**Kick-off: cabinet XYZ gantry hot riveting machine**

Battery pack makers fix aluminium busbars to plastic carriers by melting the carrier's posts into heads. They need a floor-standing cabinet machine whose gantry takes hot riveting from post to post in three axes, while people only load and unload.

**Work**
- First carrier: 280 x 110 x 8 mm. Posts are 2.5 mm thick, 29 mm apart in two rows, and stand 2 mm above the busbar.
- Larger carriers will follow: reach 900 x 450 mm, with 90 mm of height travel.
- Ten heads a minute, 250 °C at the post, 30 to 100 N on each head.
- Return to a taught point within 0.2 mm.
- 500 mm/s across the table, 200 mm/s up and down.
- 5 kg of tooling on the head; 30 kg of fixture and work on the table.

**People**
- Two seated operators load from the front about once a minute. Each needs knee room 500 mm wide at the front, 200 mm deep and 650 mm high from the floor.
- Safety distances to ISO 13855.

**Site**
- At most 2.0 m wide, 1.2 m deep and 2.0 m high, doors shut; at most 550 kg.
- One 230 V, 16 A supply, 2.5 kW at most; air at 6 bar; indoors, 5 to 40 °C.

**Business**
- 40 machines a year, built to order, at a middle price.
- We are an ordinary special-machine builder with machining, sheet metal, welding, printing and assembly. Suppliers cover casting, moulding, extrusion, forging, coating, springs, circuit boards and catalogue parts.

The designer's answer:

**What a post asks of the tip**

1. **Two tips, 58 mm apart.** I allow 2 s of heat per head. One tip making ten heads a minute heats every 6 s, a duty of 33%. A 120 VA transformer gives the 220 VA pulse only up to 30%. Two tips halve the duty to 17%. At one post pitch, 29 mm, their 29 mm wide cylinders would touch, so they stand two pitches apart. Each has a 25 mm air feed, so either can work alone.

2. **Pulse heat.** A tip that stays hot draws threads as it lifts. This one heats, cools with the head and then leaves. It is a slit cup of stainless 304, 6 mm across: current goes down one half and up the other. At an estimated 2.6 mΩ it turns 200² x 0.0026 = 104 W into heat. Cooling air enters through a 2.5 mm pipe. The dome, 1 mm deep in a 3 mm radius, holds 8.4 mm³; the post offers 9.8, and the gap round it in the busbar takes most of the rest.

3. **Force from a spring.** Z position alone would turn small height errors into large forces. Each tip floats 10 mm on a spring of 1.8 mm wire, 10.2 mm mean diameter and 11 coils: 80,000 x 1.8⁴ / (8 x 10.2³ x 11) = 9 N/mm. Fitted 2.2 mm short, it gives 20 to 110 N. If Z goes on, the 16 mm cylinder yields at 201 mm² x 0.6 MPa = 121 N. The head's worst load is therefore 242 N.

**Moving over work that stands still**

4. **The beam moves, not the table.** A table with 450 mm of work depth and 450 mm of travel sweeps 900 mm and drives at the operators. A fixed 6061 plate, 1,240 x 998 x 25 mm, bears on five pads along the front and five along the back. Under 300 N at mid-span it sags about 0.05 mm.

5. **Y: two belts, one motor.** Two screws would need two synchronised motors or a bevel gearbox at each. Here a 400 W servo (1.27 N m) drives a 5:1 reducer and a 15 mm cross shaft to both belts.
   - Force: 2π x 1.27 x 0.9 / 0.024 m = 299 N, 897 N peak. About 48 kg moves, plus 5 kg of tooling, so it accelerates at 5.6 m/s².
   - The far belt lags about 0.2 mm at rated force through shaft twist; this goes as the beam settles.
   - A bearing at mid-shaft takes out 0.8 mm of sag.
   - Each side has one 20 mm rail and two blocks.

6. **A beam with a closed box.** Two tips at 110 N act 200 mm ahead of the box: 44 N m. An open channel would twist about eight times as far as this extrusion, whose closed rear box holds it to about 0.7 mrad, or 0.14 mm up and 0.18 forward at the tips.

7. **X: a 16 x 20 ball screw between two 15 mm rails.** It needs 1,500 rpm.
   - With a simple far bearing the limit is 15.1 x 12.8 x 10⁷ / 1,217² = 1,305 rpm. A bearing pair at each end raises the factor to 21.9 and the limit to 1,893.
   - The far pair slides 1 mm each way, because beam and screw grow apart by about 0.3 mm over 20 K.
   - The motor gives 359 N for about 18 kg.
   - Tip load puts 242 x 169 / 44 / 2 = 465 N on each block.

8. **Z: a 12 x 5 screw, 707 N rated against 242.** The 200 W motor is folded behind the module by a 1:1 belt, which keeps the head low. It has a brake, since a ball screw runs back under weight. Two 12 mm rails guide the slide.

**An open front**

9. **Light curtain, no door.** A door would need opening at every load and would move in front of seated people. Head and beam stay 168 mm behind the beams of light. At 2 m/s that allows 84 ms. Curtain, relay and drive take 30, leaving 54 for braking: 53 x 0.5 / 0.054 = 491 N, against a peak of 897. The relay leaves the drives their torque for 60 ms after the stop signal, so that a slow stop is still braked. Two things give this distance:
   - The beam sits 90 mm behind its Y carriages. The price is a tilting moment on the Y blocks.
   - Each front buffer stands on a 40 mm spacer, which takes 40 of Y's 500 mm of travel. Without it, 128 mm would leave 34 ms for braking and ask for 780 N, too near the peak while the response times are assumed. With neither, only 38 mm would remain.

**200 A on a moving head**

10. **Transformers ride behind the head.** From the base, 6 m of 25 mm² lead there and back would add 4.2 mΩ, more than the tip has. On the head the leads are 0.5 to 0.7 m long. This costs 2.6 kg on X. Of the heaters' wiring, only the 230 V primaries and the thermocouple cables run through the two cable chains. The heater leads hang in a loop with slack for the lowest Z and the feed.

11. **Controls.** Drives, PLC and safety relay stand in the base, cooled by two fans. The main screen is in the right column. The heat controller has its own box on the roof, above seated eye level, which I accept for a setting display.

**Straight axes on a welded cabinet**

12. **Weld first, face afterwards.** The base frame is mostly 50 x 50 x 3 mm tube. Bed plates and table pads carry 2 mm extra and are milled level and tapped after welding. The hood is a separate weldment, bolted through roomy holes, so the gantry is built in the open.

**Making 40 a year**

- Skins, doors, hood: DC01, mostly 1.5 mm, laser-cut, folded where needed, powder-coated.
- Frame: S235 tube, sawn and welded.
- Plates, blocks, carriages: 6061-T6, milled from few sides; the table is anodised.
- Beam, Y and Z bodies: 6063-T6 extrusions, sawn, with only backs or undersides and rail seats milled.
- Shafts: C45 or ground shafting. Spring seats: turned brass. Electrodes: copper. Insulators and nest: phenolic laminate.
- Belt cover: PA12, printed from powder, as a mould would not pay.
- Bought: motors, reducer, screws, rails, bearings, belts, chains, cylinders, valves, electrics.

**Assembly and service**

1. Weld, face and coat the base; fit feet, electrical plate and service doors.
2. Fit table, stands and Y modules; join the cross shaft; square both carriages, then clamp the belts and lay the Y chain.
3. Build the beam with its screw and carriage, bolt it on and lay the X chain. The far bearings enter from the beam's open left end.
4. Build Z on the carriage plate. Its belt is looped round both loose pulleys and lowered with them.
5. Fit transformers and bench-built tools, then cables and air tubes.
6. Lower and bolt the hood; hang its doors; set the heat controller on the roof.
7. Measure stopping time, tune the heaters, teach the points.

Rear doors and side hatches reach the drives. Two M3 screws and the thermocouple's plug release a tip.

**Verdict on each target**

- First carrier: met; the nest's pocket is 281 x 111 mm, and the tips stand at twice the post pitch.
- Reach: met. Travel between limits is 1,001 x 460 x 104 mm; both tips cover 943 mm across.
- Speeds: met. The motors turn at 1,250 (Y), 1,500 (X) and 2,400 rpm (Z) of a rated 3,000; X has 26% in hand against whip.
- Ten heads a minute, 250 °C: to be tested; cooling time decides.
- 30 to 100 N: met, 20 to 110 N by spring calculation.
- 0.2 mm return: to be tested. Over 20 K, screw and aluminium table part by 0.24 mm across the travel, so the PLC must correct for it or the points be taught again.
- 5 kg tooling, 30 kg on the table: met. The tooling's 49 N and the tips' 242 stay under Z's 707; the loaded table, own weight and tips included, bends at under 2 MPa of 276.
- Knee room: met, 580 mm at the mouth, 260 deep, 757 high; it narrows to 420 at the back.
- ISO 13855: to be tested at the front, missed at the rear doors. The response times are assumed. Nobody loads at the open front until the stopping time is measured; if curtain to standstill takes over 84 ms, the machine isn't released. The rear doors miss: the transformers come within 32 mm of the rear wall's face, 20 ms at 1.6 m/s, while relay, drive and peak braking take 49. These doors need guard locking, which isn't in the model yet.
- Size: met, about 1,737 x 1,063 x 1,771 mm over screw heads, stop button and glands.
- Mass: about 450 kg by estimate; to be weighed.
- Supply: 2.5 kW met at rated load. Motors 1,000 W, heaters 440 and 24 V circuits 120 make 1,560 W before losses, which leaves them 940 of the 2,500. The 16 A isn't shown: the drives' input currents must be added up.
- Air at 6 bar: met; 100 N on 201 mm² needs 5 bar.
- 5 to 40 °C: the far bearings take the screw's growth; the electrics are to be tested.
- Price: not costed, including the extrusion dies and the hand work of breaking sheet edges.

Nothing clamps the busbar during riveting, so the cooled tip alone must keep it down. Whether it can is open: if trial heads leave the busbar loose, each tool must get a sprung presser.

design.py (build123d, millimetres) builds the pieces and their assembly, and ends with product, the parts list, where each made piece names the folder of its shop programs. Part 1 of 6:

FILE: design.py
"""Cabinet XYZ gantry hot riveting machine: welded base, bolted hood, belt-driven beam, two ball screw axes and two pulse-heated tips."""

import math
from functools import cache
from itertools import product as every
from types import SimpleNamespace as Sizes

from build123d import *


UP, DOWN, RIGHT, LEFT, BACK, FRONT = (0, 0, 1), (0, 0, -1), (1, 0, 0), (-1, 0, 0), (0, 1, 0), (0, -1, 0)
SIDES = (-1, 1)


def grid(xs, ys, zs):
    """Every point with one of these x, y and z; a single number stands for itself."""
    return [Vector(p) for p in every(*(v if isinstance(v, (tuple, list)) else (v,) for v in (xs, ys, zs)))]


def both(half, middle=0):
    return (middle - half, middle + half)


def row(count, pitch, middle=0):
    return [middle + (k - (count - 1) / 2) * pitch for k in range(count)]


# Screws
PITCH = {3: 0.5, 4: 0.7, 5: 0.8, 6: 1, 8: 1.25, 16: 2}
CLEARANCE = {3: 3.4, 4: 4.5, 5: 5.5, 6: 6.6, 8: 9}
COUNTERBORE = {3: 6, 4: 7.5, 5: 9.5, 6: 11, 8: 14}
CAP_HEAD = {3: 5.5, 4: 7, 5: 8.5, 6: 10, 8: 13}
KEY_SIZE = {3: 2.5, 4: 3, 5: 4, 6: 5, 8: 6}
NUT = {4: (7, 3.2), 5: (8, 4.7), 6: (10, 5.2), 16: (24, 14.8)}  # across flats, height
CLINCH_HOLE, STANDOFF_HOLE = 5.4, 4.2
LEAD_IN, EARTH_LUG_T, WASHER_T, SHIM_T = 0.5, 0.8, 1, 0.5
DOWEL_GRIP, BEARING_GRIP = {3: 0.015, 5: 0.02, 8: 0.03}, 0.008  # interference of a dowel in aluminium, and of a ground journal in its bearing
LARGE_WASHER = {6: (6.4, 18, 0, 1.6), 8: (8.4, 24, 0, 2)}  # ISO 7093: bore, outside, underside and top
LOCATING_PLAY = 0.05  # of a groove or notch that locates a piece

# Cabinet
WIDTH, DEPTH = 1730, 1000
SKIN, RETURN = 1.5, 30  # sheet thickness; width of a folded edge
BASE_LOW, DECK, ROOF = 90, 860, 1560  # heights above the floor
BASE_H, HOOD_H = DECK - BASE_LOW, ROOF - SKIN - DECK
MIDDLE, OPENING_W, OPENING_H = -30, 1244, 668  # the work bay lies left of the cabinet's middle
OPENING_X = both(OPENING_W / 2, MIDDLE)
KNEE_X, KNEE_MOUTH, KNEE_BACK, KNEE_DEEP, KNEE_H = 392, 580, 420, 260, 667
TUBE, TUBE_WALL, TUBE_R, FLAT_TUBE = 50, 3, 4, 25  # frame tubes
POST_X = (-765, 0, 765)
POST_Y = (SKIN + TUBE / 2, DEPTH - SKIN - TUBE / 2)
TABLE_T, PAD_T, PAD_W = 25, 10, 60
FRAME_TOP = DECK - TABLE_T - PAD_T
RAIL_Z = (BASE_LOW + 45, FRAME_TOP - TUBE / 2)  # lower and upper frame rails
POST_L, LONG_RAIL_L, CROSS_RAIL_L, TIE_L = FRAME_TOP - TUBE - BASE_LOW, WIDTH - 10, POST_Y[1] - POST_Y[0] - TUBE, POST_X[2] - TUBE
TIE_X, TIE_Y = POST_X[2] / 2, 600
BEARER_X, BEARER_L = (POST_X[0], -680, 620, POST_X[2]), DEPTH - 10
FOOT_PLATE = (150, 130, 15)
FOOT_Y = (SKIN + FOOT_PLATE[1] / 2, DEPTH - SKIN - FOOT_PLATE[1] / 2)
PAD_X = row(5, 295, MIDDLE)
TABLE_W, TABLE_D, TABLE_GAP = 1240, 998, 4
BED_T, BED_GAP, FACING = 10, 2, 2  # beds and table pads are cut thicker by FACING, then milled level and tapped on the welded base
CABLE_WELL = (695, 690, 80, 150, 20)  # x, y, width, length and corner of the opening in the right bed
FAN_Z, FAN_HOLES = 400, grid(0, both(52.5), both(52.5))  # 120 mm fans
HATCH_X, HATCH_Z, HATCH_W, HATCH_H = 395, 460, 650, 560  # service openings
INLETS = grid(825, DEPTH, (148, 108))  # mains and air, below the service door's swing
LEAD_WELLS = ((-722, 68, 25), (700, 68, 40))  # x, y and size of a hole in each bed for the leads from the front
BED_EARTH, HOOD_EARTH = Vector(700, 930, DECK), Vector(760, DEPTH, 900)
HOOD_SIDE_BOLTS = grid(both(WIDTH / 2 - 18), row(3, 300, DEPTH / 2), DECK)
REAR_FOOT, HOOD_REAR_BOLTS = 40, grid(row(4, 312), DEPTH - 22, DECK)
HOOD_HOLE = {6: 12, 8: 14}  # roomy, as the hood is welded
SIDE_OPENING, SIDE_OPENING_Z, SIDE_LAP = (800, 520), 1190, 20  # a hatch in each hood side, to the hood's screws and the drives
SIDE_HATCH_HOLES = [p for p in grid(0, row(3, SIDE_OPENING[0] / 2 + SIDE_LAP / 2), row(3, SIDE_OPENING[1] / 2 + SIDE_LAP / 2)) if p.length]
ROOF_HOLE = Vector(700, 420, ROOF)

# Doors
PAIR_X, PAIR_Z, PAIR_W, PAIR_H = 402, 1207, 620, 585  # the two rear openings
SURROUND_W, SURROUND_T, PLUG_WELDS = 20, 3, row(15, 40)
DOOR_LAP, DOOR_T, HINGE_OFF, HINGE_Z = 14, 14.5, 7, 230
HINGE_D, HINGE_HALF, HINGE_PIN = 12, 30, (7, 22)  # weld-on hinge 12 x 60
LEAF_W, LEAF_H = PAIR_W / 2 + DOOR_LAP - 2, PAIR_H + 2 * DOOR_LAP
WINDOW_W, WINDOW_H, WINDOW_R, PANE_T, PANE_INSET = 250, 545, 40, 4, (10, 14)
PULL_X, PULL_W, PULL_H, PULL_PAD = HINGE_OFF + LEAF_W - 34, 32, 68, (82, 122)
DOOR_FACE = DOOR_T - HINGE_OFF  # a door's outer face, from its hinge line
PANE_SCREWS = grid(both(LEAF_W / 2 - 22, HINGE_OFF + LEAF_W / 2), DOOR_FACE, both(LEAF_H / 2 - 26))
SERVICE_W, SERVICE_H = HATCH_W + 2 * DOOR_LAP, HATCH_H + 2 * DOOR_LAP
LOCK_X, LOCK_D, LOCK_FLATS, LOCK_DEEP, LOCK_CAM = HINGE_OFF + SERVICE_W - 40, 19, 16, 16.2, 35  # cam lock 19 x 16
DOOR_STOPS = grid(both(680), DEPTH, HATCH_Z + SERVICE_H / 2 + 1 + CAP_HEAD[4] / 2)  # a screw's head just above each shut service door keeps it on its pins
INTERLOCK, INTERLOCK_X, INTERLOCK_Z, TARGET_T = (32, 9), 50, PAIR_H / 2 + 5.5, 4
INTERLOCKS = grid([s * PAIR_X + x for s in SIDES for x in both(INTERLOCK_X)], DEPTH, PAIR_Z + INTERLOCK_Z)
TARGET_X = HINGE_OFF + DOOR_LAP + PAIR_W / 2 - INTERLOCK_X  # a leaf carries its switch's target at the top and its catch at the bottom, whichever way up it hangs
INTERLOCK_HOLES = grid(both(10), 0, 0)
_swing = lambda x, y, r: round(180 + math.degrees(math.asin((HINGE_OFF - r) / math.hypot(x, y)) - math.atan2(y, x)))  # until an edge of radius r meets the wall
SERVICE_SWING, LEAF_SWING = _swing(HINGE_OFF + 2 * SKIN, DOOR_FACE - 2 * SKIN, 2 * SKIN), _swing(HINGE_OFF + PANE_INSET[0], DOOR_FACE + PANE_T, 0)

# Controls
SCREEN_AT, SCREEN_BEZEL, SCREEN_CUT, SCREEN_GLASS, SCREEN_STRIP = Vector(728, 0, 1419), (203, 146), (192, 138), (154, 90), 22
RED_BUTTON, GREEN_BUTTONS = Vector(663, 0, 1261), [Vector(709, 0, 1261), Vector(663, 0, 1191)]
STOP_AT, METAL_SWITCH_AT, ROCKER_AT = Vector(784, 0, 1261), Vector(712, 0, 1191), Vector(784, 0, 1191)
BUTTON_D, STOP_D, METAL_SWITCH_D, ROCKER_CUT, LEGEND_T = 16, 22, 12, (22, 28.5), 1
BOOT_Z, BOOT_STRETCH, MAINS_LEAD, ROCKER_LEADS = (-40, -7), 1.06, 8, [Vector(5 * s, 6 * s, 0) for s in SIDES]  # the boot over the main switch's blades
# The light curtain watches the opening from the table to the top
# ISO 13855: curtain 11 + controller 15 + drive 4 + braking 29 = 59 ms at 2 m/s ask 118; head and beam come no nearer its beams than 168, the tips 198.
JAMB, CURTAIN_L, CURTAIN_END, CURTAIN_Y = 20, 670, 3, 26
CURTAIN_Z, CURTAIN_HOLES = DECK + 1 + CURTAIN_L / 2, grid(0, 12, both(270))
LAMP_Y, LAMP_L, LAMP_HOLES = 210, 300, grid(0, both(140), 0)

# Profile rails: rail width, height, waist, hole pitch, screw, counterbore depth; block height, gap, width, length, steel length, holes along, across, thread depth
RAIL_20 = Sizes(w=20, h=17.5, waist=14.6, pitch=60, m=5, sink=8.5, top=30, gap=4.6, wide=44, long=77.5, steel=50.5, along=36, across=32, deep=6, length=690, count=12)
RAIL_15 = Sizes(w=15, h=15, waist=11, pitch=60, m=4, sink=5.3, top=28, gap=4.3, wide=34, long=61.4, steel=39.4, along=26, across=26, deep=5, length=1180, count=20)
RAIL_12 = Sizes(w=12, h=8, waist=10, pitch=25, m=3, sink=4.5, top=13, gap=3, wide=27, long=34.7, steel=21.7, along=15, across=20, deep=3.5, length=220, count=9)
RAIL_9 = Sizes(w=9, h=6.5, waist=7.4, pitch=20, m=3, sink=3.5, top=10, gap=2, wide=20, long=28.9, steel=18.9, along=10, across=15, deep=3, length=75, count=4)
SHOULDER, BACK_STOCK = 1.5, 0.5  # what is milled off an extruded body: for its rail seats, which leaves their shoulder, and from its back
SERVO, SERVO_PILOT, SERVO_SHAFT, SERVO_SHAFT_L, SERVO_FLANGE = 60, 50, 14, 30, 8  # 60 mm servo flange
SERVO_HOLE = 35 * math.cos(math.radians(45))  # four holes on a 70 circle
BUFFER_L = 15
SENSOR, SENSOR_EYE, SENSOR_GAP = (26, 8, 8), 9, 1  # its eye lies on top, this far from the screw and away from the lead

# Y axis, about a module's middle at the height of the cross shaft
Y_SPAN, Y_MIDDLE, SHAFT_Z, Y_BODY_L, Y_HALF = 1430, 525, 1026, 700, 50
Y_MODULES = grid(both(Y_SPAN / 2, MIDDLE), Y_MIDDLE, SHAFT_Z)
Y_LOW, Y_FLOOR, Y_WALL, Y_WALL_TOP, Y_TOP = -38, -26, 4, 2, 36
HOUSING_L, HOUSING_TOP, HOUSING_BACK = 65, 30.5, 9
PULLEY_Y = (Y_BODY_L + HOUSING_L) / 2
Y_RAIL_X, BELT_X, BELT_W = -20, 16, 25
Y_SEAT = (Y_RAIL_X - RAIL_20.w / 2 - 4, Y_RAIL_X + RAIL_20.w / 2)  # the rail lies against this groove's right side
Y_PULLEY = Sizes(teeth=24, pitch=5, od=37.05, groove=2.16, face=27, flange=1.5, rim=42, hub=27, hub_l=7)  # HTD 5M
BELT_BACK, BELT_TOOTH = 1.75, 2.05
BELT_TIPS, BELT_TOP = Y_PULLEY.od / 2 - BELT_TOOTH, Y_PULLEY.od / 2 + BELT_BACK
Y_CARRIAGE_L, Y_CARRIAGE_HALF, Y_CHANNEL, Y_DECK, Y_BLOCKS = 150, Y_HALF + SENSOR[2] + SENSOR_GAP, 41, 16, both(40)
Y_BLOCK_TOP = Y_FLOOR + RAIL_20.top
Y_BLOCK_HOLES = grid(both(RAIL_20.across / 2, Y_RAIL_X), [y + d for y in Y_BLOCKS for d in both(RAIL_20.along / 2)], Y_DECK)
Y_EAR_HOLES = grid(both(48), both(50), Y_TOP)
GRIP, GRIP_TEETH, GRIP_GROOVE, GRIP_PLAY = (24, 72), 14, 3, 0.1  # seven teeth of each belt end lie in the carriage
CLAMP, CLAMP_HOLES = (42, 76, 8), grid(both(17, BELT_X), row(3, 32), Y_DECK)
Y_RAIL_HOLES = grid(Y_RAIL_X, row(RAIL_20.count, RAIL_20.pitch), Y_FLOOR)
Y_END_HOLES = grid(both(42), 0, Y_LOW + 6)
Y_COVER_HOLES = grid(both(25), HOUSING_L / 2 - HOUSING_BACK / 2, HOUSING_TOP)
Y_BUFFER = Vector(-28, 0, 11)
STOP_SPACER = 40  # under each front buffer, which keeps the head further from the light curtain
Y_FLAG = Plane(origin=(Y_CARRIAGE_HALF, -55, 15), x_dir=LEFT, z_dir=FRONT).location
IDLER_W, IDLER_PLAY = 36, 0.3  # over the idler's sleeve; its end play in the housing
DRIVE_POCKET, IDLER_POCKET, TENSION_X = (-9, 34), both((IDLER_W + IDLER_PLAY) / 2, BELT_X), (-12, 42)
Y_BEARING, SHAFT_D, STUB, AXLE_D, AXLE = (15, 32, 9), 15, (-78, 85), 12, (-22, 50)  # 6002
STUB_KEYS, KEY = (-66, 14, 70), (20, 5, 3)  # where the keys lie; length, width, depth in the shaft (DIN 6885)
WAVE_WASHER = (26.4, 31.6, 0.4, 1.6)  # bore, outside, sheet, working height
X_COUPLING, Y_COUPLING, COUPLING_GAP = Sizes(d=32, hub=14, m=3, screw=10), Sizes(d=40, hub=20, m=4, screw=12), 12  # double-disc couplings; the gap lies between the shafts
FLANGE_HOLES = grid(0, both(SERVO_HOLE), both(SERVO_HOLE))
CAP_T, REDUCER_AXIS, REDUCER_TOP, REDUCER_RATIO = 8, 62, 75, 5
SHAFT_Y = Y_MIDDLE + PULLEY_Y
SHAFT_ENDS = (Y_MODULES[0].X + STUB[1] + COUPLING_GAP, Y_MODULES[1].X + STUB[0] - COUPLING_GAP)
SHAFT_L = SHAFT_ENDS[1] - SHAFT_ENDS[0]
SHAFT_KEYS = (KEY[0] / 2 + 2, SHAFT_L - KEY[0] / 2 - 2)
STAND, STAND_FOOT, RISER_Y, PILLOW_H = (32, 80), (60, 80, 18), both(320), 22
STAND_HOLES, STAND_FOOT_HOLES = grid(0, both(22), 0), grid(both(23), both(28), STAND_FOOT[2])
RISER_L, POST_H = SHAFT_Z + Y_LOW - DECK - STAND_FOOT[2], SHAFT_Z - PILLOW_H - DECK - STAND_FOOT[2]
RISER_TOP_X, PILLOW_HOLES = (0, 30), grid(0, both(31.5), 0)
RISERS = [Pos(m.X, m.Y + y, DECK) * Rot(0, 0, -90) for m in Y_MODULES for y in RISER_Y]
CENTRE_POST = Pos(MIDDLE, SHAFT_Y, DECK)

# Beam ends
BEAM_AT, BEAM_SETBACK = 415, 90  # y of the beam's plates as drawn; they lie behind the Y carriages, which keeps the head from the light curtain
Y_CARRIAGE_AT = BEAM_AT - BEAM_SETBACK
PLATE, PLATE_IN, FOOT_LIP, PLATE_ARM = (350, 150, 20), 425, 8, 120  # each plate; where it starts, from the bay's middle; how much further in the upper one reaches; width of the lower one's arm
PLATE_Z = SHAFT_Z + Y_TOP
PLATE_HOLES = grid(row(3, 75, 97), both(67), PLATE[2])
PLATE_EAR_HOLES = [Vector(Y_SPAN / 2 - PLATE_IN + p.X, p.Y - BEAM_SETBACK, PLATE[2]) for p in Y_EAR_HOLES]
Y_ARM_HOLES = grid(PLATE[0], both(15, -BEAM_SETBACK), PLATE[2] / 2)
ANGLE, ANGLE_X = (200, 30, 90, 10), PLATE_IN + 97  # length, legs, thickness; its middle from the bay's middle
ANGLE_HOLES = grid(both(40), ANGLE[3], both(30, 50))

# Screw axes, each about its screw: x along the travel, y toward its back, z across
X = Sizes(back=60, box=20, web=12, half=50, wall=6, front=-10, rail=RAIL_15, rail_z=22, blocks=32, ends=(-65, 85), face=-22, wing=-12, ear=-31, ear_z=44, ear_x=(-33, 33), ear_m=5, pocket=17, floor=8, sink=6.5,
          cover=38, cover_t=4, d=16, lead=20, nut=32, flange=53, flats=38, circle=42, bearing=(12, 28, 8), far=(12, 28, 8), circlip=None, lock=21, stub=10, stub_l=20, thread=1205,
          body=(-760, 640), rail_x=-22, seat=582, block=25, block_m=6, block_z=30, cap=16, buffer_y=-12, buffer_z=34, flat=0, shim=20)
Z = Sizes(back=36, box=0, web=8, half=44, wall=5, front=-8, rail=RAIL_12, rail_z=18, blocks=18, ends=(-36, 60), face=-15, wing=-10, ear=-23, ear_z=47.5, ear_x=(-16, 18), ear_m=4, pocket=13, floor=7, sink=3,
          cover=31, cover_t=3, d=12, lead=5, nut=24, flange=42, flats=30, circle=32, bearing=(10, 26, 8), far=(8, 22, 7), circlip=0.8, lock=18, stub=8, stub_l=20, thread=246,
          body=(1097, 1357), rail_x=1215, seat=1341, block=24, block_m=5, block_z=28, cap=None, buffer_y=-9.5, buffer_z=29, flat=0.5, shim=19)
NUT_WALL, NUT_FLANGE, NUT_SINK, LOCK_L = 28, 10, 4.5, 8  # the nut's screws are sunk, which leaves a buffer 5 of stroke
for _a in (X, Z):
    _a.floor_y = _a.back - _a.web  # the rails' seat
    _a.rear = _a.back + _a.box  # a closed box behind the web keeps the beam from twisting
    _a.rib = _a.rail_z - _a.rail.w / 2  # half the rib between the seats, which lines up rails, bearing blocks and motor block
    _a.seats = (_a.rib, _a.half - _a.wall - 0.5)
    _a.block_y = _a.floor_y - _a.rail.top  # the top of the guide blocks
    _a.cover_y = _a.face - 2
    _a.inside = _a.half - _a.wall - 1
    _a.length, _a.middle = _a.body[1] - _a.body[0], sum(_a.body) / 2
    _a.block_end = _a.seat + 2 * _a.bearing[2]
    _a.block_sink = _a.block_m + 0.2
    _a.rail_holes = grid(row(_a.rail.count, _a.rail.pitch, _a.rail_x), _a.floor_y, both(_a.rail_z))
    _along = [x + d for x in both(_a.blocks) for d in both(_a.rail.along / 2)]
    _a.outer_holes = grid(_along, _a.face, both(_a.rail_z + _a.rail.across / 2))
    _a.inner_holes = grid(_along, _a.block_y - _a.floor, both(_a.rail_z - _a.rail.across / 2))
    _a.ear_holes = grid(_a.ear_x, _a.ear, both(_a.ear_z))
    _a.nut_holes = grid(0, both(_a.circle / 2 * math.sin(math.radians(30))), both(_a.circle / 2 * math.cos(math.radians(30))))
    _a.block_holes = grid(-_a.block / 2, _a.floor_y, both(_a.block_z))
    _a.buffers = grid(0, _a.buffer_y, both(_a.buffer_z))
BEAM_Z = PLATE_Z + 2 * PLATE[2] + X.half
BEAM_BACK = BEAM_AT + PLATE[1] / 2 - ANGLE[1]
BEAM_WALL, BEAM_STRIP = 5, (14, 10)  # the box's rear wall; width and thickness of the two strips in it that take the screws
HEAD_X, SLIDE_Z = -302, 1253
SADDLE_T, MOTOR_BLOCK, END_T = 12, 30, 12
# The X screw is clamped at both ends against whip: its far end has a second pair of 7001, back to back on two spacers, under a lock nut
FAR_SPACER, INNER_SPACER, OUTER_SPACER, FAR_SLIDE = 12, (12.1, 17), (24, 27.9), 1  # the spacers' length, bores and outsides; room for the pair to slide each way as the beam warms
FAR_PAIR = 2 * X.far[2] + FAR_SPACER
FAR_BLOCK = FAR_PAIR + 2 * FAR_SLIDE
X_FRAME = Pos(0, BEAM_BACK - X.rear, BEAM_Z)
HEAD = Vector(HEAD_X, BEAM_BACK - X.rear + X.ear - SADDLE_T - Z.back, 0)  # the Z screw's line
Z_FRAME = Pos(HEAD) * Rot(0, -90, 0)
X_FAR_SEAT = X.seat - X.thread  # the screw's far shoulder
X_FAR = X_FAR_SEAT + FAR_SLIDE  # inner face of the far block
X_END_HOLES = grid(0, X.back - X.web / 2, both(35))
X_COVER_HOLES = grid(0, X.cover_y, both(28))
X_CAP_T, X_CAP_HOLES = 6, grid(0, both(X.cap), both(X.cap))
DOG_D, DOG_L, DOG_X, X_SENSOR_Y = 8, 45, -34, -3  # the pin in the carriage plate that trips the sensors on top of the beam
DOG_Z = X.half + SENSOR[2] + SENSOR_GAP + DOG_D / 2
GREASE_HOLE, BEAM_EARTH, TONGUE_L = 12, Vector(604, X.rear, -X.block_z), 6
MOTOR_BLOCK_RELIEF = 0.5  # the motor block hangs clear of the beam's foot, so that only its tongues set its height
TRAY_HOLES, TRAY_Y, TRAY_LIP = grid(row(5, 320, X.middle), 15, X.half), (5, 123), 22
Z_BODY_HOLES = grid((1135, 1300), Z.floor_y, both(32))
Z_END_HOLES, Z_COVER_HOLES = grid(0, Z.back - Z.web / 2, both(30)), grid(0, Z.cover_y, both(22))
Z_BLOCK_TOP_HOLES, SADDLE_TOP_HOLES = grid(0, (-8, 12), both(20)), grid(0, Z.back + SADDLE_T / 2, both(34))
Z_PULLEY = Sizes(teeth=30, pitch=3, od=27.89, groove=1.2, face=10, flange=1, rim=32, hub=24, hub_l=6)  # HTD 3M
Z_BELT_TEETH, Z_BELT_W, Z_BELT_BACK = 85, 9, 1.2
Z_MOTOR_Y = (Z_BELT_TEETH - Z_PULLEY.teeth) * Z_PULLEY.pitch / 2
TOP_BACK, BELT_COVER_H = 119, 22
BELT_COVER_HOLES, X_ARM_HOLES, HEAD_EARTH = grid(END_T, (-9, 108), both(37)), grid(END_T / 2, TOP_BACK, both(20)), Vector(END_T / 2, 65, -Z.half)

# Two ring-core transformers ride behind the head, between the runs of the X chain; about the middle of their plate's face
TRANSFORMER, TRANSFORMER_PLATE_T, TRANSFORMER_ARM = (92, 46), 5, (2, 42)
TRANSFORMER_AT = Vector(HEAD_X - Z.half, 462, 1294)
TRANSFORMER_HOLES = grid(0, HEAD.Y + Z.back + SADDLE_T / 2 - TRANSFORMER_AT.Y, (15, 36))
LEAD_OUTS = [Vector(TRANSFORMER[0] / 2 + d / 2 - 1, 0, 30).rotate(Axis.Z, angle) for d, angle in ((12, -7), (12, 7), (8, 180))]  # both ends of the secondary, and the primary
HEATER_LEAD, CLIP, CLIP_SCREW = 9.5, (25, 12, 1.4), 20.5  # 25 mm2; their clip's bore, width and band
CLIP_AT = Vector(HEAD_X + Z.half, HEAD.Y + Z.back + SADDLE_T / 2, 1310)  # its screw

# Slide plate and tools; a tool's heights count from its tip when it is fed down, y from the back of its bracket
SLIDE_HALF, SLIDE_T, SLIDE_ENDS, TOOL_GROOVE = 53, 12, (-158, 28), 2
SLIDE = Vector(HEAD_X, HEAD.Y + Z.ear - SLIDE_T, SLIDE_Z)
TOOL_X, TIP_Z, STROKE, FLOAT = 29, 990, 25, 10
BRACKETS, LIFTS = grid(both(TOOL_X, HEAD_X), SLIDE.Y + TOOL_GROOVE, TIP_Z), (STROKE, 0)
TOOLS = [p + (0, 0, lift) for p, lift in zip(BRACKETS, LIFTS)]
TOOL_HALF, BRACKET_T, RAIL_SEAT, BRACKET_Z, LUG_T, HOLDER_T, HOLDER_Z, TONGUE = 14, 11, 10, (100, 281), 10, 16, (77, 174), 16
TOOL_BOLTS, TOOL_BOLT_SINK = grid(0, -BRACKET_T, (192, 255)), 6.5
HOLDER_Y = -RAIL_SEAT - RAIL_9.top - HOLDER_T  # the holder's face
CYLINDER = Sizes(side=29, long=60, bore=16, rod=8, out=4.5, end=8, ports=(6, 54), holes=grid(both(9), both(9), 0))  # compact air cylinder 16 x 25
CYLINDER_Z = BRACKET_Z[1] - LUG_T  # its rear face; it pushes with 121 N, and gives way if Z goes on past the float
ROD_END = CYLINDER_Z - CYLINDER.long - CYLINDER.out - STROKE
SPRING_Y, SPRING, SPRING_WIRE, SPRING_FREE, SPRING_COILS = HOLDER_Y + HOLDER_T / 2, (12, 38.5), 1.8, 40.7, 11  # 20 to 110 N over the float
PIN_D, PIN_X, SEAT_T, SEAT_NECK, SEAT_BORE = 3, 5, 3, 6.5, 4.2  # two pins in the holder float between the seat's flange and a washer
SEAT_L = SEAT_T + PIN_D + FLOAT
SEAT_Z = ROD_END - WASHER_T - SEAT_L
SPRING_Z, STOP_PINS = SEAT_Z - SPRING[1], grid(both(PIN_X), HOLDER_Y, SEAT_Z + SEAT_T + PIN_D / 2)
TOOL_RAIL_Z, TOOL_BLOCK_Z = 139.5, 117
TOOL_RAIL_HOLES = grid(0, -RAIL_SEAT, row(RAIL_9.count, RAIL_9.pitch, TOOL_RAIL_Z))
TOOL_BLOCK_HOLES = grid(both(RAIL_9.across / 2), HOLDER_Y, both(RAIL_9.along / 2, TOOL_BLOCK_Z))
INSULATOR_T, INSULATOR_Z = 6, (50, HOLDER_Z[0] + TONGUE)
TONGUE_HOLES = grid(both(7), HOLDER_Y, HOLDER_Z[0] + TONGUE / 2)
ELECTRODE, ELECTRODE_X, ELECTRODE_HOLES, LUG_AT, LUG = (10, 12, 62), 7, (44, 56), 50, Sizes(palm=2.5, axis=7.5, long=23)
TIP_L, TIP_D, TIP_BORE, TIP_FLANGE, TIP_SLIT, TIP_DOME = 11.5, 6, (4, 10), (20, 2), (2, 10), (3, 1)
TIP_Y = HOLDER_Y + INSULATOR_T + ELECTRODE[1] / 2
JUNCTION, JUNCTION_SEAT, JUNCTION_WAY = (1, 4), 0.6, Vector(RIGHT).rotate(Axis.Z, -45)  # the thermocouple is spot-welded in a seat in one leg, just above the face and clear of the screws
JUNCTION_AT = JUNCTION_WAY * TIP_D / 2 + (0, 0, 2)
PIPE, PIPE_Z, AIR_PORT = (2.5, 0.25), (6, 87), Vector(0, HOLDER_Y, 100)  # cooling air goes through the holder and down a pipe into the tip's bore
ELBOW = Sizes(body=10.5, axis=12, reach=18.5)  # push-in elbow M5, 4 mm tube
PLUG_ON_HOLDER, PLUG_ON_SLIDE = Vector(0, HOLDER_Y, TOOL_BLOCK_Z + 6), Vector(0, 0, -125)
THROTTLES, THROTTLE_DEEP = [Vector(0, 0, -76), Vector(48, 0, -76)], 16
FLAG, FLAG_EDGES, FLAG_HOLES = (55, 2), (-18, 28), grid(0, SLIDE_T / 2, both(8))

# Travel: each range runs from buffer to buffer
Y_RANGE = [Y_MIDDLE + s * (Y_BODY_L / 2 - BUFFER_L - Y_CARRIAGE_L / 2) - Y_CARRIAGE_AT + spacer for s, spacer in zip(SIDES, (STOP_SPACER, 0))]
X_RANGE = [X_FAR + BUFFER_L - X.ends[0] - HEAD_X, X.block_end - X.block - BUFFER_L - X.ends[1] - HEAD_X]
Z_RANGE = [Z.body[0] + BUFFER_L - Z.ends[0] - SLIDE_Z, Z.block_end - Z.block - BUFFER_L - Z.ends[1] - SLIDE_Z]

# Sensors of each axis: low limit, home and high limit. A limit trips early enough to stop before its buffer, which leaves 460 x 1001 x 104 of travel
Y_LIMIT, X_LIMIT, Z_LIMIT, HOME, Z_HOME = 10, 7, 3, 80, 20
_trips = lambda middle, travel, edges, limit, home: [middle + travel[0] + edges[0] + limit, *[middle + travel[1] + edges[1] - back for back in (home, limit)]]
Y_SENSORS = grid(Y_HALF, _trips(Y_CARRIAGE_AT - Y_MIDDLE + Y_FLAG.position.Y + SENSOR_EYE, Y_RANGE, [-v for v in reversed(FLAG_EDGES)], Y_LIMIT, HOME), Y_WALL_TOP - SENSOR[1] / 2)
X_SENSORS = grid(_trips(HEAD_X + DOG_X + SENSOR_EYE, X_RANGE, both(DOG_D / 2), X_LIMIT, HOME), X_SENSOR_Y, X.half)
Z_SENSORS = grid(_trips(SLIDE_Z, Z_RANGE, FLAG_EDGES, Z_LIMIT, Z_HOME), 12, Z.half)

# Cable chains
CHAIN_W, CHAIN_H, CHAIN_WALL, CHAIN_BAR, LINK, BEND_LINKS, CHAIN_END_T = 70, 35, 5, 4, 36, 6, 4
CHAIN_RISE = LINK / math.sin(math.pi / 2 / BEND_LINKS)
X_LINKS, Y_LINKS = (32, 5), (13, 3)  # links of the lower and the upper run
X_CHAIN = Pos(620, BEAM_BACK + 3, BEAM_Z + X.half + SKIN)
Y_CHAIN = Pos(790, Y_CARRIAGE_AT + (Y_LINKS[0] - Y_LINKS[1]) * LINK, DECK) * Rot(0, 0, 90)
CHAIN_FEET, CHAIN_END_HOLES = grid(12, both(15), 0), grid(0, both(15), 0)
CHAIN_TOP, ARM_T = CHAIN_RISE + CHAIN_H + CHAIN_END_T, 2  # the top of the moving end, above the chain's bed

# Fixture and work
FIXTURE_AT, FIXTURE, NEST, NEST_POCKET = Vector(-185, 302, DECK), (325, 180, 18), (325, 168, 15), (281, 111, 4)
FIXTURE_HOLES, DOWEL_HOLES, NEST_HOLES = grid(both(120), both(65), 0), grid(both(100), 0, 0), grid(both(152), both(68), 0)
DOWEL_D, DOWEL_L, NOTCH_X, NOTCH = 8, 24, row(4, 80), (20, 80, 10)  # the finger notches run on under the work's edge
LOCATORS, LOCATOR_D, LOCATOR_L, LOCATOR_DEEP = grid(both(125), 0, 0), 5, 28, 10  # two pins in the base locate nest and work
WORK, BUSBAR, POST_PITCH, POST_ROWS = (280, 110, 8), (50, 36, 1.5), TOOL_X, both(28)
WORK_POSTS, POST_D, POST_TOP = grid(row(8, POST_PITCH), POST_ROWS, 0), 2.5, WORK[2] + BUSBAR[2] + 2  # what stands out of the busbar just fills the tip's dome
WORK_AT = FIXTURE_AT + (0, 0, FIXTURE[2] + NEST[2] - NEST_POCKET[2])

# Air parts on the table
PRESSURE_SWITCH_AT, MANIFOLD_AT, REGULATOR_AT = Vector(200, 925, DECK), Vector(320, 895, DECK), Vector(440, 925, DECK)
PRESSURE_SWITCH_HOLES, MANIFOLD_HOLES, REGULATOR_HOLES = grid(0, both(24), 0), grid(both(63), 0, 0), grid(0, both(25), 0)
VALVE_AT, VALVE_HOLES, MANIFOLD_HALF = grid(row(4, 22, -1), 0, 14), grid(0, both(17), 0), 27  # feed and cooling of the left tool, then of the right

# Electrical plate, about the middle of its face
PANEL_AT, PANEL = Vector(315, TIE_Y + TUBE / 2 + PAD_T + 2, sum(RAIL_Z) / 2), (540, 700, 2)
PANEL_HOLES = grid(both(240), 0, both((RAIL_Z[1] - RAIL_Z[0]) / 2))
DRIVES, DRIVE_HOLES = grid((60, 130, 200), 0, 160), grid(0, 0, both(86))
FILTER_AT, FILTER_HOLES = Vector(-160, 0, 160), grid(0, 0, both(52))
DIN_RAILS, DIN_L, DIN_H, DIN_HOLES = grid(0, 0, (-50, -200)), 490, 7.5, grid(both(235), 0, 0)
DIN_UNITS = {name: Sizes(at=PANEL_AT + DIN_RAILS[rail] + (x, 0, 0), wide=wide, high=high, deep=deep, poles=poles) for name, rail, x, wide, high, deep, poles in (
    ("Breaker", 0, -208, 36, 82, 70, 2), ("Contactor", 0, -162, 45, 78, 86, 4), ("Cut-out contactor", 0, -112, 45, 78, 86, 4), ("Safety relay", 0, -50, 67.5, 100, 110, 9), ("Power supply", 0, 10, 40, 125, 113, 4),
    ("PLC", 0, 111, 150, 90, 83, 16), ("Heater breaker", 0, 209, 36, 82, 70, 2), ("Mains terminals", 1, -110, 186, 58, 48, 20), ("Control terminals", 1, 110, 186, 58, 48, 20))}
DRIVE_PLUGS, DRIVE_DEEP, PANEL_EARTH = row(5, 30), 140, Vector(-200, 0, -280)  # plugs from below: motor, encoder, control, safe torque off, mains
PANEL_NUTS = [p + h for points, fixings in ((DRIVES, DRIVE_HOLES), (DIN_RAILS, DIN_HOLES), ([FILTER_AT], FILTER_HOLES)) for p in points for h in fixings] + [PANEL_EARTH]

# Heat controller on the roof, about the middle of its lower front edge
BOX_FOOT = (12, 4)
BOX_AT, BOX, BOX_FACE = Vector(690, 8, ROOF + BOX_FOOT[1]), (244, 330, 207), (159, 2)
BOX_SCREEN_AT, BOX_BEZEL, BOX_CUT, BOX_GLASS = Vector(0, 0, 122), (190, 120), (176, 106), (162, 91)
BOX_ROCKER_AT = Vector(83, 0, 45)
BOX_SCREWS, BOX_SILL = grid(0, (60, 270), 19), 11
BOX_FEET = grid(both(100), (30, 300), 0)
BOX_OUTLET = Vector(10, BOX[1], 60)
BOARD_AT, BOARD, BOARD_HOLES = Vector(-45, 170, 10), (110, 90, 2), grid(both(50), both(40), 0)
RELAYS, RELAY_HOLES, BOX_EARTH = grid(70, (140, 220), SKIN), grid(0, both(24), 0), Vector(70, 290, SKIN)
BOARD_TERMINALS = grid((-30, 4, 30), both(39), BOARD[2])  # in front the screen and two relays; at the back supply with bus, and two thermocouples


# ---------------------------------------------------------------- features

HOLES = []  # every hole of the pieces built so far, for their programs


def facing(point, way):
    """A place at the point, with its z along the way."""
    return Location(Plane(origin=point, z_dir=way))


def moved(place, points):
    place = place if isinstance(place, Location) else Pos(place)
    return [(place * Pos(p)).position for p in points]


def block(xs, ys, zs, mode=Mode.ADD):
    """A box between these x, y and z."""
    with Locations(tuple(sum(v) / 2 for v in (xs, ys, zs))):
        Box(*(abs(v[1] - v[0]) for v in (xs, ys, zs)), mode=mode)


def rod(point, way, d, length, mode=Mode.ADD):
    """A cylinder from the point along the way."""
    with Locations(facing(point, way)):
        Cylinder(d / 2, length, align=(Align.CENTER, Align.CENTER, Align.MIN), mode=mode)


def turned(*outline):
    """The solid that an outline of (radius, z) makes about z."""
    return Solid.revolve(Face(Wire.make_polygon([(r, 0, z) for r, z in outline])), 360, Axis.Z)


def holes(kind, points, way, outline, **sizes):
    """Holes of one outline (radius, depth), sunk into a face that looks along the way."""
    with Locations(*[facing(p, way) for p in points]):
        add(turned((0, 0), *[(r, -z) for r, z in outline], *([(0, -outline[-1][1])] if outline[-1][0] else [])), mode=Mode.SUBTRACT)
    HOLES.extend(Sizes(kind=kind, at=Vector(p), way=Vector(way), **sizes) for p in points)


def drilled(points, way, d, depth, through=True):
    holes("drilled", points, way, [(d / 2, 0), (d / 2, depth)], d=d, depth=depth, through=through)


def cleared(points, way, m, depth):
    drilled(points, way, CLEARANCE[m], depth)


def counterbored(points, way, m, depth, sink):
    cleared(points, way, m, depth)
    drilled(points, way, COUNTERBORE[m], sink, through=False)


def countersunk(points, way, m, depth):
    d, head = CLEARANCE[m], 2.24 * m
    holes("countersunk", points, way, [(head / 2, 0), (d / 2, (head - d) / 2), (d / 2, depth)], d=d, depth=depth, through=True, head=head)


def tapped(points, way, m, depth, through=False):
    core, run_out = m - PITCH[m], depth + 3 * PITCH[m]
    point = [] if through else [(core / 2, depth), (core / 2, run_out), (0, run_out + 0.3 * core)]
    holes("tapped", points, way, [(m / 2, 0), (m / 2, depth), *point], d=m, depth=depth, through=through, pitch=PITCH[m])


def seated(points, way, d, depth, through=True):
    """Reamed or bored to H7, with a lead-in."""
    holes("seated", points, way, [(d / 2 + LEAD_IN, 0), (d / 2, LEAD_IN), (d / 2, depth)], d=d, depth=depth, through=through)


def folded(points, t=SKIN):
    """The section of a sheet that is folded one way; the points run anticlockwise round its outside."""
    points = [Vector(p) for p in points]
    normals = [(b - a).normalized().rotate(Axis.Z, 90) for a, b in zip(points, points[1:])]
    inside = [p + (m + n) * t / (1 + m.dot(n)) for p, m, n in zip(points, [normals[0], *normals], [*normals, normals[-1]])]
    with BuildSketch() as section:
        with BuildLine():
            FilletPolyline(*points, radius=2 * t)
            FilletPolyline(*inside, radius=t)
            Line(points[0], inside[0])
            Line(points[-1], inside[-1])
        make_face()
    return section.sketch


def flange(start, end, out, up, length, t=SKIN, relief=1.2):
    """Folds an edge of the sheet, whose outer corner runs from start to end; each end has a relief of so many thicknesses."""
    start, end, out, up = Vector(start), Vector(end), Vector(out), Vector(up)
    along, span = out.cross(up), (end - start).length
    plane = Plane(origin=start if (end - start).dot(along) > 0 else end, x_dir=out, z_dir=along)
    with Locations(plane):
        block((-2 * t, 0), (0, t), (0, span), Mode.SUBTRACT)
        for ends in ((-relief * t, 0), (span, span + relief * t)):
            block((-3 * t, 0), (0, t), ends, Mode.SUBTRACT)
    extrude(plane * folded([(-3 * t, 0), (0, 0), (0, length)], t), amount=span, dir=along)


def slots(points, way, width, length, along, depth):
    """Round-ended slots of this overall length, cut into a face that looks along the way."""
    with BuildSketch() as outline:
        SlotOverall(length, width)
    with Locations(*[Plane(origin=p, x_dir=along, z_dir=way) for p in points]):
        add(Solid.extrude(outline.face(), (0, 0, -depth)), mode=Mode.SUBTRACT)


# ---------------------------------------------------------------- base

def tube(length, high=TUBE):
    """Frame tube along x, about its middle."""
    with BuildPart() as part:
        with BuildSketch(Plane.YZ):
            RectangleRounded(TUBE, high, TUBE_R)
            RectangleRounded(TUBE - 2 * TUBE_WALL, high - 2 * TUBE_WALL, TUBE_R - TUBE_WALL, mode=Mode.SUBTRACT)
        extrude(amount=length / 2, both=True)
    return part.part


def vented_tube(length, high=TUBE):
    """A tube that welding closes breathes through a hole"""
    with BuildPart() as part:
        add(tube(length, high))
        drilled([(0, 0, -high / 2)], DOWN, 5, TUBE_WALL)
    return part.part


def make_frame_post():
    return vented_tube(POST_L)


def make_long_rail():
    return tube(LONG_RAIL_L)


def make_cross_rail():
    return vented_tube(CROSS_RAIL_L)


def make_frame_tie():
    return vented_tube(TIE_L)


def make_bed_bearer():
    return tube(BEARER_L, FLAT_TUBE)


def make_foot_plate():
    with BuildPart() as plate:
        with BuildSketch():
            RectangleRounded(*FOOT_PLATE[:2], 3)
        extrude(amount=FOOT_PLATE[2])
        tapped([(0, 0, FOOT_PLATE[2])], UP, 16, FOOT_PLATE[2], through=True)
    return plate.part


def pad():
    """Gives an M8 screw its thread on the thin tube."""
    with BuildPart() as part:
        block(both(PAD_W / 2), both(TUBE / 2), (0, PAD_T))
        tapped([(0, 0, PAD_T)], UP, 8, PAD_T, through=True)
    return part.part


def make_table_pad():
    return pad()


def make_panel_pad():  # behind the electrical plate; it stays as welded
    return pad()


def bed_origin(side):
    """A bed plate's origin: the middle of its inner edge, on top."""
    return Vector(OPENING_X[side > 0], DEPTH / 2, DECK)


def bed(side):
    """The plate beside the table that carries a Y module and the hood."""
    origin = bed_origin(side)
    wide = WIDTH / 2 - BED_GAP - abs(origin.X)
    own = lambda points: [p - origin for p in points if side * p.X > 0]
    with BuildPart() as plate:
        with BuildSketch():
            with Locations((side * wide / 2, 0)):
                RectangleRounded(wide, DEPTH - 2 * BED_GAP, 3)
            if side > 0:
                with Locations((CABLE_WELL[0] - origin.X, CABLE_WELL[1] - origin.Y)):
                    RectangleRounded(*CABLE_WELL[2:], mode=Mode.SUBTRACT)
        extrude(amount=-BED_T)
        x, y, d = LEAD_WELLS[side > 0]
        drilled(own([Vector(x, y, DECK)]), UP, d, BED_T)
        feet = [p - (0, 0, STAND_FOOT[2]) for riser in RISERS for p in moved(riser, STAND_FOOT_HOLES)]
        tapped(own(feet + HOOD_SIDE_BOLTS), UP, 6, BED_T, through=True)
        if side > 0:
            tapped(own([*moved(Y_CHAIN, CHAIN_FEET), BED_EARTH]), UP, 4, BED_T, through=True)
    return plate.part


def make_left_bed():
    return bed(-1)


def make_right_bed():
    return bed(1)


def wall(high):
    """A sheet across the whole cabinet, its face on y = 0, with both upright edges folded back."""
    block(both(WIDTH / 2), (0, SKIN), (0, high))
    for s in SIDES:
        flange((s * WIDTH / 2, 0, 0), (s * WIDTH / 2, 0, high), (s, 0, 0), BACK, RETURN)


def make_front_skin():
    with BuildPart() as skin:
        wall(BASE_H)
        for x in both(KNEE_X):
            block(both(KNEE_MOUTH / 2, x), (0, SKIN), (0, KNEE_H), Mode.SUBTRACT)
        block(OPENING_X, (0, SKIN), (BASE_H - TABLE_T - TABLE_GAP, BASE_H), Mode.SUBTRACT)
    return skin.part


def make_rear_skin():
    with BuildPart() as skin:
        wall(BASE_H)
        for x in both(HATCH_X):
            block(both(HATCH_W / 2, x), (0, SKIN), both(HATCH_H / 2, HATCH_Z - BASE_LOW), Mode.SUBTRACT)
        drilled([(-p.X, 0, p.Z - BASE_LOW) for p in INLETS], FRONT, 20.5, SKIN)
        drilled([(-p.X, 0, p.Z - BASE_LOW) for p in DOOR_STOPS], FRONT, CLINCH_HOLE, SKIN)
    return skin.part


def make_side_skin():
    with BuildPart() as skin:
        block((-SKIN, 0), both(DEPTH / 2 - RETURN), (0, BASE_H))
        fan = Vector(0, 0, FAN_Z - BASE_LOW)
        slots(moved(fan, grid(0, row(9, 10), both(24))), RIGHT, 6, 42, UP, SKIN)
        cleared(moved(fan, FAN_HOLES), RIGHT, 4, SKIN)
    return skin.part


def knee_outline():
    """The back of a knee liner, seen from above."""
    lean = math.atan2((KNEE_MOUTH - KNEE_BACK) / 2, KNEE_DEEP - SKIN)
    mouth = (KNEE_MOUTH / 2 + SKIN * math.cos(lean), SKIN + SKIN * math.sin(lean))
    corner = (KNEE_BACK / 2 + SKIN * math.tan(math.pi / 4 - lean / 2), KNEE_DEEP + SKIN)
    return [mouth, corner, (-corner[0], corner[1]), (-mouth[0], mouth[1])]


def knee_plan():
    """All that a knee recess takes from the base, up to the front skin."""
    mouth = knee_outline()[0][0]
    return [(mouth, SKIN), *knee_outline(), (-mouth, SKIN)]


def make_knee_liner():
    with BuildPart() as liner:
        extrude(folded(knee_outline()), amount=KNEE_H, dir=UP)
    return liner.part


def make_knee_roof():
    with BuildPart() as roof:
        with BuildSketch():
            Polygon(*knee_plan(), align=None)
        extrude(amount=SKIN)
    return roof.part


def make_floor_pan():
    with BuildPart() as pan:
        with BuildSketch():
            with Locations((0, DEPTH / 2)):
                RectangleRounded(WIDTH - 2 * SKIN, DEPTH - 2 * SKIN, 2 * SKIN)
            with Locations(*grid(both(KNEE_X), 0, 0)):
                Polygon(*knee_plan(), align=None, mode=Mode.SUBTRACT)
            with Locations(*grid(POST_X, POST_Y, 0)):
                Rectangle(TUBE + 0.6, TUBE + 0.6, mode=Mode.SUBTRACT)
        extrude(amount=SKIN)
        drilled(grid(POST_X, FOOT_Y, SKIN), UP, 20, SKIN)
    return pan.part


TABLE_AT = Vector(MIDDLE, TABLE_D / 2, DECK)


def make_table():
    own = lambda points: [Vector(p.X, p.Y, DECK) - TABLE_AT for p in points]
    with BuildPart() as table:
        block(both(TABLE_W / 2), both(TABLE_D / 2), (-TABLE_T, 0))
        counterbored(own(grid(PAD_X, POST_Y, 0)), UP, 8, TABLE_T, 9)
        tapped(own(HOOD_REAR_BOLTS), UP, 8, 16)
        tapped(own(moved(FIXTURE_AT, FIXTURE_HOLES) + moved(CENTRE_POST, STAND_FOOT_HOLES)), UP, 6, 16)
        tapped(own(moved(PRESSURE_SWITCH_AT, PRESSURE_SWITCH_HOLES) + moved(MANIFOLD_AT, MANIFOLD_HOLES) + moved(REGULATOR_AT, REGULATOR_HOLES)), UP, 4, 12)
        seated(own(moved(FIXTURE_AT, DOWEL_HOLES)), UP, DOWEL_D - DOWEL_GRIP[DOWEL_D], TABLE_T)
    return table.part


def make_electrical_plate():
    with BuildPart() as plate:
        block(both(PANEL[0] / 2), (-PANEL[2], 0), both(PANEL[1] / 2))
        drilled(PANEL_HOLES, BACK, 10, PANEL[2])  # roomy, for welded pads
        drilled(PANEL_NUTS, BACK, CLINCH_HOLE, PANEL[2])
    return plate.part

# ---------------------------------------------------------------- hood and doors

def make_fascia():
    own = lambda points: [p - (0, 0, DECK) for p in points]
    with BuildPart() as fascia:
        wall(HOOD_H)
        block(OPENING_X, (0, SKIN), (0, OPENING_H), Mode.SUBTRACT)
        flange((OPENING_X[0] + 2, 0, OPENING_H), (OPENING_X[1] - 2, 0, OPENING_H), DOWN, BACK, RETURN)
        for x, way in zip(OPENING_X, (RIGHT, LEFT)):
            flange((x, 0, 0), (x, 0, OPENING_H - RETURN), way, BACK, JAMB)
            cleared(moved((x, 0, CURTAIN_Z - DECK), CURTAIN_HOLES), way, 4, SKIN)
        for at, (w, h) in ((SCREEN_AT, SCREEN_CUT), (ROCKER_AT, ROCKER_CUT)):
            block(both(w / 2, at.X), (0, SKIN), both(h / 2, at.Z - DECK), Mode.SUBTRACT)
        for points, d in (([RED_BUTTON, *GREEN_BUTTONS], BUTTON_D), ([STOP_AT], STOP_D), ([METAL_SWITCH_AT], METAL_SWITCH_D)):
            drilled(own(points), FRONT, d + 0.4, SKIN)
    return fascia.part


def make_rear_wall():
    own = lambda points, lift=0: [Vector(-p.X, DEPTH - p.Y, p.Z - DECK + lift) for p in points]
    with BuildPart() as rear:
        wall(HOOD_H)
        flange(*grid(both(WIDTH / 2 - 2 * REAR_FOOT), 0, 0), DOWN, BACK, REAR_FOOT)
        for x in both(PAIR_X):
            block(both(PAIR_W / 2, x), (0, SKIN), both(PAIR_H / 2, PAIR_Z - DECK), Mode.SUBTRACT)
        drilled(own(HOOD_REAR_BOLTS, SKIN), UP, HOOD_HOLE[8], SKIN)
        cleared(own([p + h for p in INTERLOCKS for h in INTERLOCK_HOLES]), FRONT, 3, SKIN)
        drilled(own(INTERLOCKS), FRONT, 5, SKIN)
        drilled(own([HOOD_EARTH]), FRONT, CLINCH_HOLE, SKIN)
    return rear.part


def make_hood_side():
    half, hatch = DEPTH / 2 - RETURN, Vector(0, 0, SIDE_OPENING_Z - DECK)
    with BuildPart() as side:
        block((-SKIN, 0), both(half), (0, HOOD_H))
        for z, way in ((0, DOWN), (HOOD_H, UP)):
            flange((0, -half, z), (0, half, z), way, LEFT, RETURN)
        drilled([p - (WIDTH / 2, DEPTH / 2, DECK - SKIN) for p in HOOD_SIDE_BOLTS if p.X > 0], UP, HOOD_HOLE[6], SKIN)
        with BuildSketch(Plane.YZ):
            with Locations((0, hatch.Z)):
                RectangleRounded(*SIDE_OPENING, 20)
        extrude(amount=-SKIN, mode=Mode.SUBTRACT)
        drilled(moved(hatch, SIDE_HATCH_HOLES), RIGHT, CLINCH_HOLE, SKIN)
    return side.part


def make_side_hatch():
    with BuildPart() as hatch:
        with BuildSketch(Plane.YZ):
            RectangleRounded(*(v + 2 * SIDE_LAP for v in SIDE_OPENING), 6)
        extrude(amount=SKIN)
        drilled(SIDE_HATCH_HOLES, LEFT, 5, SKIN)
    return hatch.part


def make_roof():
    with BuildPart() as roof:
        with BuildSketch():
            RectangleRounded(WIDTH, DEPTH, 2 * SKIN)
        extrude(amount=-SKIN)
        drilled([ROOF_HOLE - (0, DEPTH / 2, ROOF)], UP, 40, SKIN)
    return roof.part


HOOD_POST_L, ROOF_RAIL_L = HOOD_H - 4, DEPTH - 2 * SKIN - FLAT_TUBE


def make_hood_post():
    return tube(HOOD_POST_L, FLAT_TUBE)


def make_roof_rail():
    with BuildPart() as rail:
        add(tube(ROOF_RAIL_L, FLAT_TUBE))
        tapped([(LAMP_Y + p.Y - SKIN - ROOF_RAIL_L / 2, 0, -FLAT_TUBE / 2) for p in LAMP_HOLES], DOWN, 3, TUBE_WALL, through=True)
    return rail.part


def make_door_surround():
    with BuildPart() as surround:
        with BuildSketch(Plane.XZ):
            Rectangle(PAIR_W + 2 * SURROUND_W, PAIR_H + 2 * SURROUND_W)
            Rectangle(PAIR_W, PAIR_H, mode=Mode.SUBTRACT)
        extrude(amount=SURROUND_T)
        cleared([p + h - (PAIR_X, DEPTH, PAIR_Z) for p in INTERLOCKS[2:] for h in INTERLOCK_HOLES], BACK, 3, SURROUND_T)
        drilled([p - (PAIR_X, DEPTH, PAIR_Z) for p in INTERLOCKS[2:]], BACK, 5, SURROUND_T)
        drilled(grid(both((PAIR_W + SURROUND_W) / 2), 0, PLUG_WELDS), BACK, 5, SURROUND_T)  # plug welds to the rear wall
    return surround.part


def door(wide, high):
    """A shallow pan about its hinge line, open toward the wall."""
    xs, zs, gap = (HINGE_OFF, HINGE_OFF + wide), both(high / 2), 3 * SKIN
    block(xs, (DOOR_FACE - SKIN, DOOR_FACE), zs)
    for x, way in zip(xs, (LEFT, RIGHT)):
        flange((x, DOOR_FACE, zs[0] + gap), (x, DOOR_FACE, zs[1] - gap), way, FRONT, DOOR_T, relief=3)
    for z, way in zip(zs, (DOWN, UP)):
        flange((xs[0] + gap, DOOR_FACE, z), (xs[1] - gap, DOOR_FACE, z), way, FRONT, DOOR_T, relief=3)


def make_door_leaf():
    with BuildPart() as leaf:
        door(LEAF_W, LEAF_H)
        with BuildSketch(Plane.XZ.offset(-DOOR_FACE)):
            with Locations((HINGE_OFF + LEAF_W / 2, 0)):
                RectangleRounded(WINDOW_W, WINDOW_H, WINDOW_R)
            with Locations((PULL_X, 0)):
                RectangleRounded(*PULL_PAD, 5, mode=Mode.SUBTRACT)
                Rectangle(PULL_W, PULL_H)
        extrude(amount=SKIN, mode=Mode.SUBTRACT)
        drilled(PANE_SCREWS, BACK, CLINCH_HOLE, SKIN)
        cleared([p + h for p in grid(TARGET_X, DOOR_FACE, both(INTERLOCK_Z)) for h in INTERLOCK_HOLES], BACK, 3, SKIN)
    return leaf.part


def make_window():
    with BuildPart() as pane:
        with BuildSketch(Plane.XZ.offset(-DOOR_FACE)):
            with Locations((HINGE_OFF + LEAF_W / 2, 0)):
                RectangleRounded(LEAF_W - 2 * PANE_INSET[0], LEAF_H - 2 * PANE_INSET[1], 10)
            with Locations((PULL_X + 20, 0)):
                RectangleRounded(PULL_W + 52, PULL_H + 12, 5, mode=Mode.SUBTRACT)
        extrude(amount=-PANE_T)
        drilled(PANE_SCREWS, FRONT, 5.5, PANE_T)
    return pane.part


def make_service_door():
    with BuildPart() as leaf:
        door(SERVICE_W, SERVICE_H)
        with BuildSketch(Plane.XZ.offset(-DOOR_FACE)):  # two flats keep the lock's barrel from turning
            with Locations((LOCK_X, 0)):
                Circle(LOCK_D / 2 + 0.2)
                Rectangle(2 * LOCK_D, LOCK_FLATS + 0.4, mode=Mode.INTERSECT)
        extrude(amount=SKIN, mode=Mode.SUBTRACT)
    return leaf.part


# ---------------------------------------------------------------- Y axis

def make_stand_foot():
    with BuildPart() as foot:
        block(both(STAND_FOOT[0] / 2), both(STAND_FOOT[1] / 2), (0, STAND_FOOT[2]))
        counterbored(STAND_FOOT_HOLES, UP, 6, STAND_FOOT[2], 6.5)
        counterbored(STAND_HOLES, DOWN, 8, STAND_FOOT[2], 9)
    return foot.part


def stand(high, top_holes):
    with BuildPart() as post:
        block(both(STAND[0] / 2), both(STAND[1] / 2), (0, high))
        tapped(STAND_HOLES, DOWN, 8, 18)
        tapped(moved((0, 0, high), top_holes), UP, 6, 16)
    return post.part


def make_riser():
    return stand(RISER_L, grid(0, RISER_TOP_X, 0))


def make_centre_post():
    return stand(POST_H, PILLOW_HOLES)


def channel(back, floor, front, half, wall_t):
    """The outline of a module's extruded body, as (depth, across)."""
    side = [(back, half), (front, half), (front, half - wall_t), (floor, half - wall_t)]
    return side + [(u, -v) for u, v in reversed(side)]


def y_section(stock=0):
    return channel(Y_LOW - stock, Y_FLOOR + SHOULDER, Y_WALL_TOP, Y_HALF, Y_WALL)


def make_y_body():
    with BuildPart() as body:
        with BuildSketch(Plane.ZX):
            Polygon(*y_section(), align=None)
        extrude(amount=Y_BODY_L / 2, both=True)
        block(Y_SEAT, both(Y_BODY_L / 2), (Y_FLOOR, Y_FLOOR + SHOULDER), Mode.SUBTRACT)
        tapped(Y_RAIL_HOLES, UP, 5, Y_FLOOR - Y_LOW, through=True)
        counterbored(grid(RISER_TOP_X, RISER_Y, Y_FLOOR + SHOULDER), UP, 6, Y_FLOOR + SHOULDER - Y_LOW, 6.5)  # the left module is tightened with the beam run to each end
        tapped(Y_SENSORS, RIGHT, 3, Y_WALL, through=True)
        for s in SIDES:
            tapped(moved((0, s * Y_BODY_L / 2, 0), Y_END_HOLES), (0, s, 0), 6, 18)
    return body.part


def housing(side, pocket):
    """The end block of a Y module about its pulley, at the front (-1) or the back (1)."""
    block(both(Y_HALF), both(HOUSING_L / 2), (Y_LOW, HOUSING_TOP))
    block(pocket, (-side * HOUSING_L / 2, side * (HOUSING_L / 2 - HOUSING_BACK)), (Y_LOW, HOUSING_TOP), Mode.SUBTRACT)
    cleared(moved((0, side * HOUSING_L / 2, 0), Y_END_HOLES), (0, side, 0), 6, HOUSING_L)
    tapped([(p.X, side * p.Y, p.Z) for p in Y_COVER_HOLES], UP, 4, 9)
    tapped([Y_BUFFER - (0, side * HOUSING_L / 2, 0)], (0, -side, 0), 4, 9)


def make_drive_housing():
    with BuildPart() as part:
        housing(1, DRIVE_POCKET)
        seated([(Y_HALF, 0, 0)], RIGHT, Y_BEARING[1], Y_HALF - DRIVE_POCKET[0] + Y_BEARING[2], through=False)  # both 6002 seats, in line
        drilled([(-Y_HALF, 0, 0)], LEFT, 25, Y_HALF + DRIVE_POCKET[0] - Y_BEARING[2])
        tapped(moved((Y_HALF, 0, 0), FLANGE_HOLES), RIGHT, 5, 10)
    return part.part


def make_idler_housing():
    with BuildPart() as part:
        housing(-1, IDLER_POCKET)
        block(both(Y_HALF), (-AXLE_D, HOUSING_L / 2), both(AXLE_D / 2 + 0.1), Mode.SUBTRACT)  # the axle slides here to tension the belt
        cleared(grid(TENSION_X, -HOUSING_L / 2, 0), FRONT, 5, HOUSING_L / 2 - AXLE_D)
    return part.part


def make_pulley_cap():
    spigot = Y_HALF - DRIVE_POCKET[1] - Y_BEARING[2] - WAVE_WASHER[3]  # it bears on a wave washer, which takes up the stack's errors
    with BuildPart() as cap:
        block((0, CAP_T), both(SERVO / 2), both(SERVO / 2))
        rod((0, 0, 0), LEFT, Y_BEARING[1] - 0.1, spigot)
        drilled([(CAP_T, 0, 0)], RIGHT, 25, CAP_T + spigot)
        cleared(moved((CAP_T, 0, 0), FLANGE_HOLES), RIGHT, 5, CAP_T)
    return cap.part


def make_pulley_shaft():
    with BuildPart() as shaft:
        rod((STUB[0], 0, 0), RIGHT, SHAFT_D + BEARING_GRIP, STUB[1] - STUB[0])
        chamfer(shaft.edges().filter_by(GeomType.CIRCLE), LEAD_IN)
        slots(grid(STUB_KEYS, 0, SHAFT_D), UP, KEY[1], KEY[0], RIGHT, SHAFT_D / 2 + KEY[2])
    return shaft.part


def make_cross_shaft():
    with BuildPart() as shaft:
        rod((0, 0, 0), RIGHT, SHAFT_D, SHAFT_L)
        slots(grid(SHAFT_KEYS, 0, SHAFT_D), UP, KEY[1], KEY[0], RIGHT, SHAFT_D / 2 + KEY[2])
    return shaft.part


def make_idler_axle():
    with BuildPart() as axle:
        rod((AXLE[0], 0, 0), RIGHT, AXLE_D, AXLE[1] - AXLE[0])
        tapped(grid(TENSION_X, -AXLE_D / 2, 0), FRONT, 5, AXLE_D, through=True)
    return axle.part
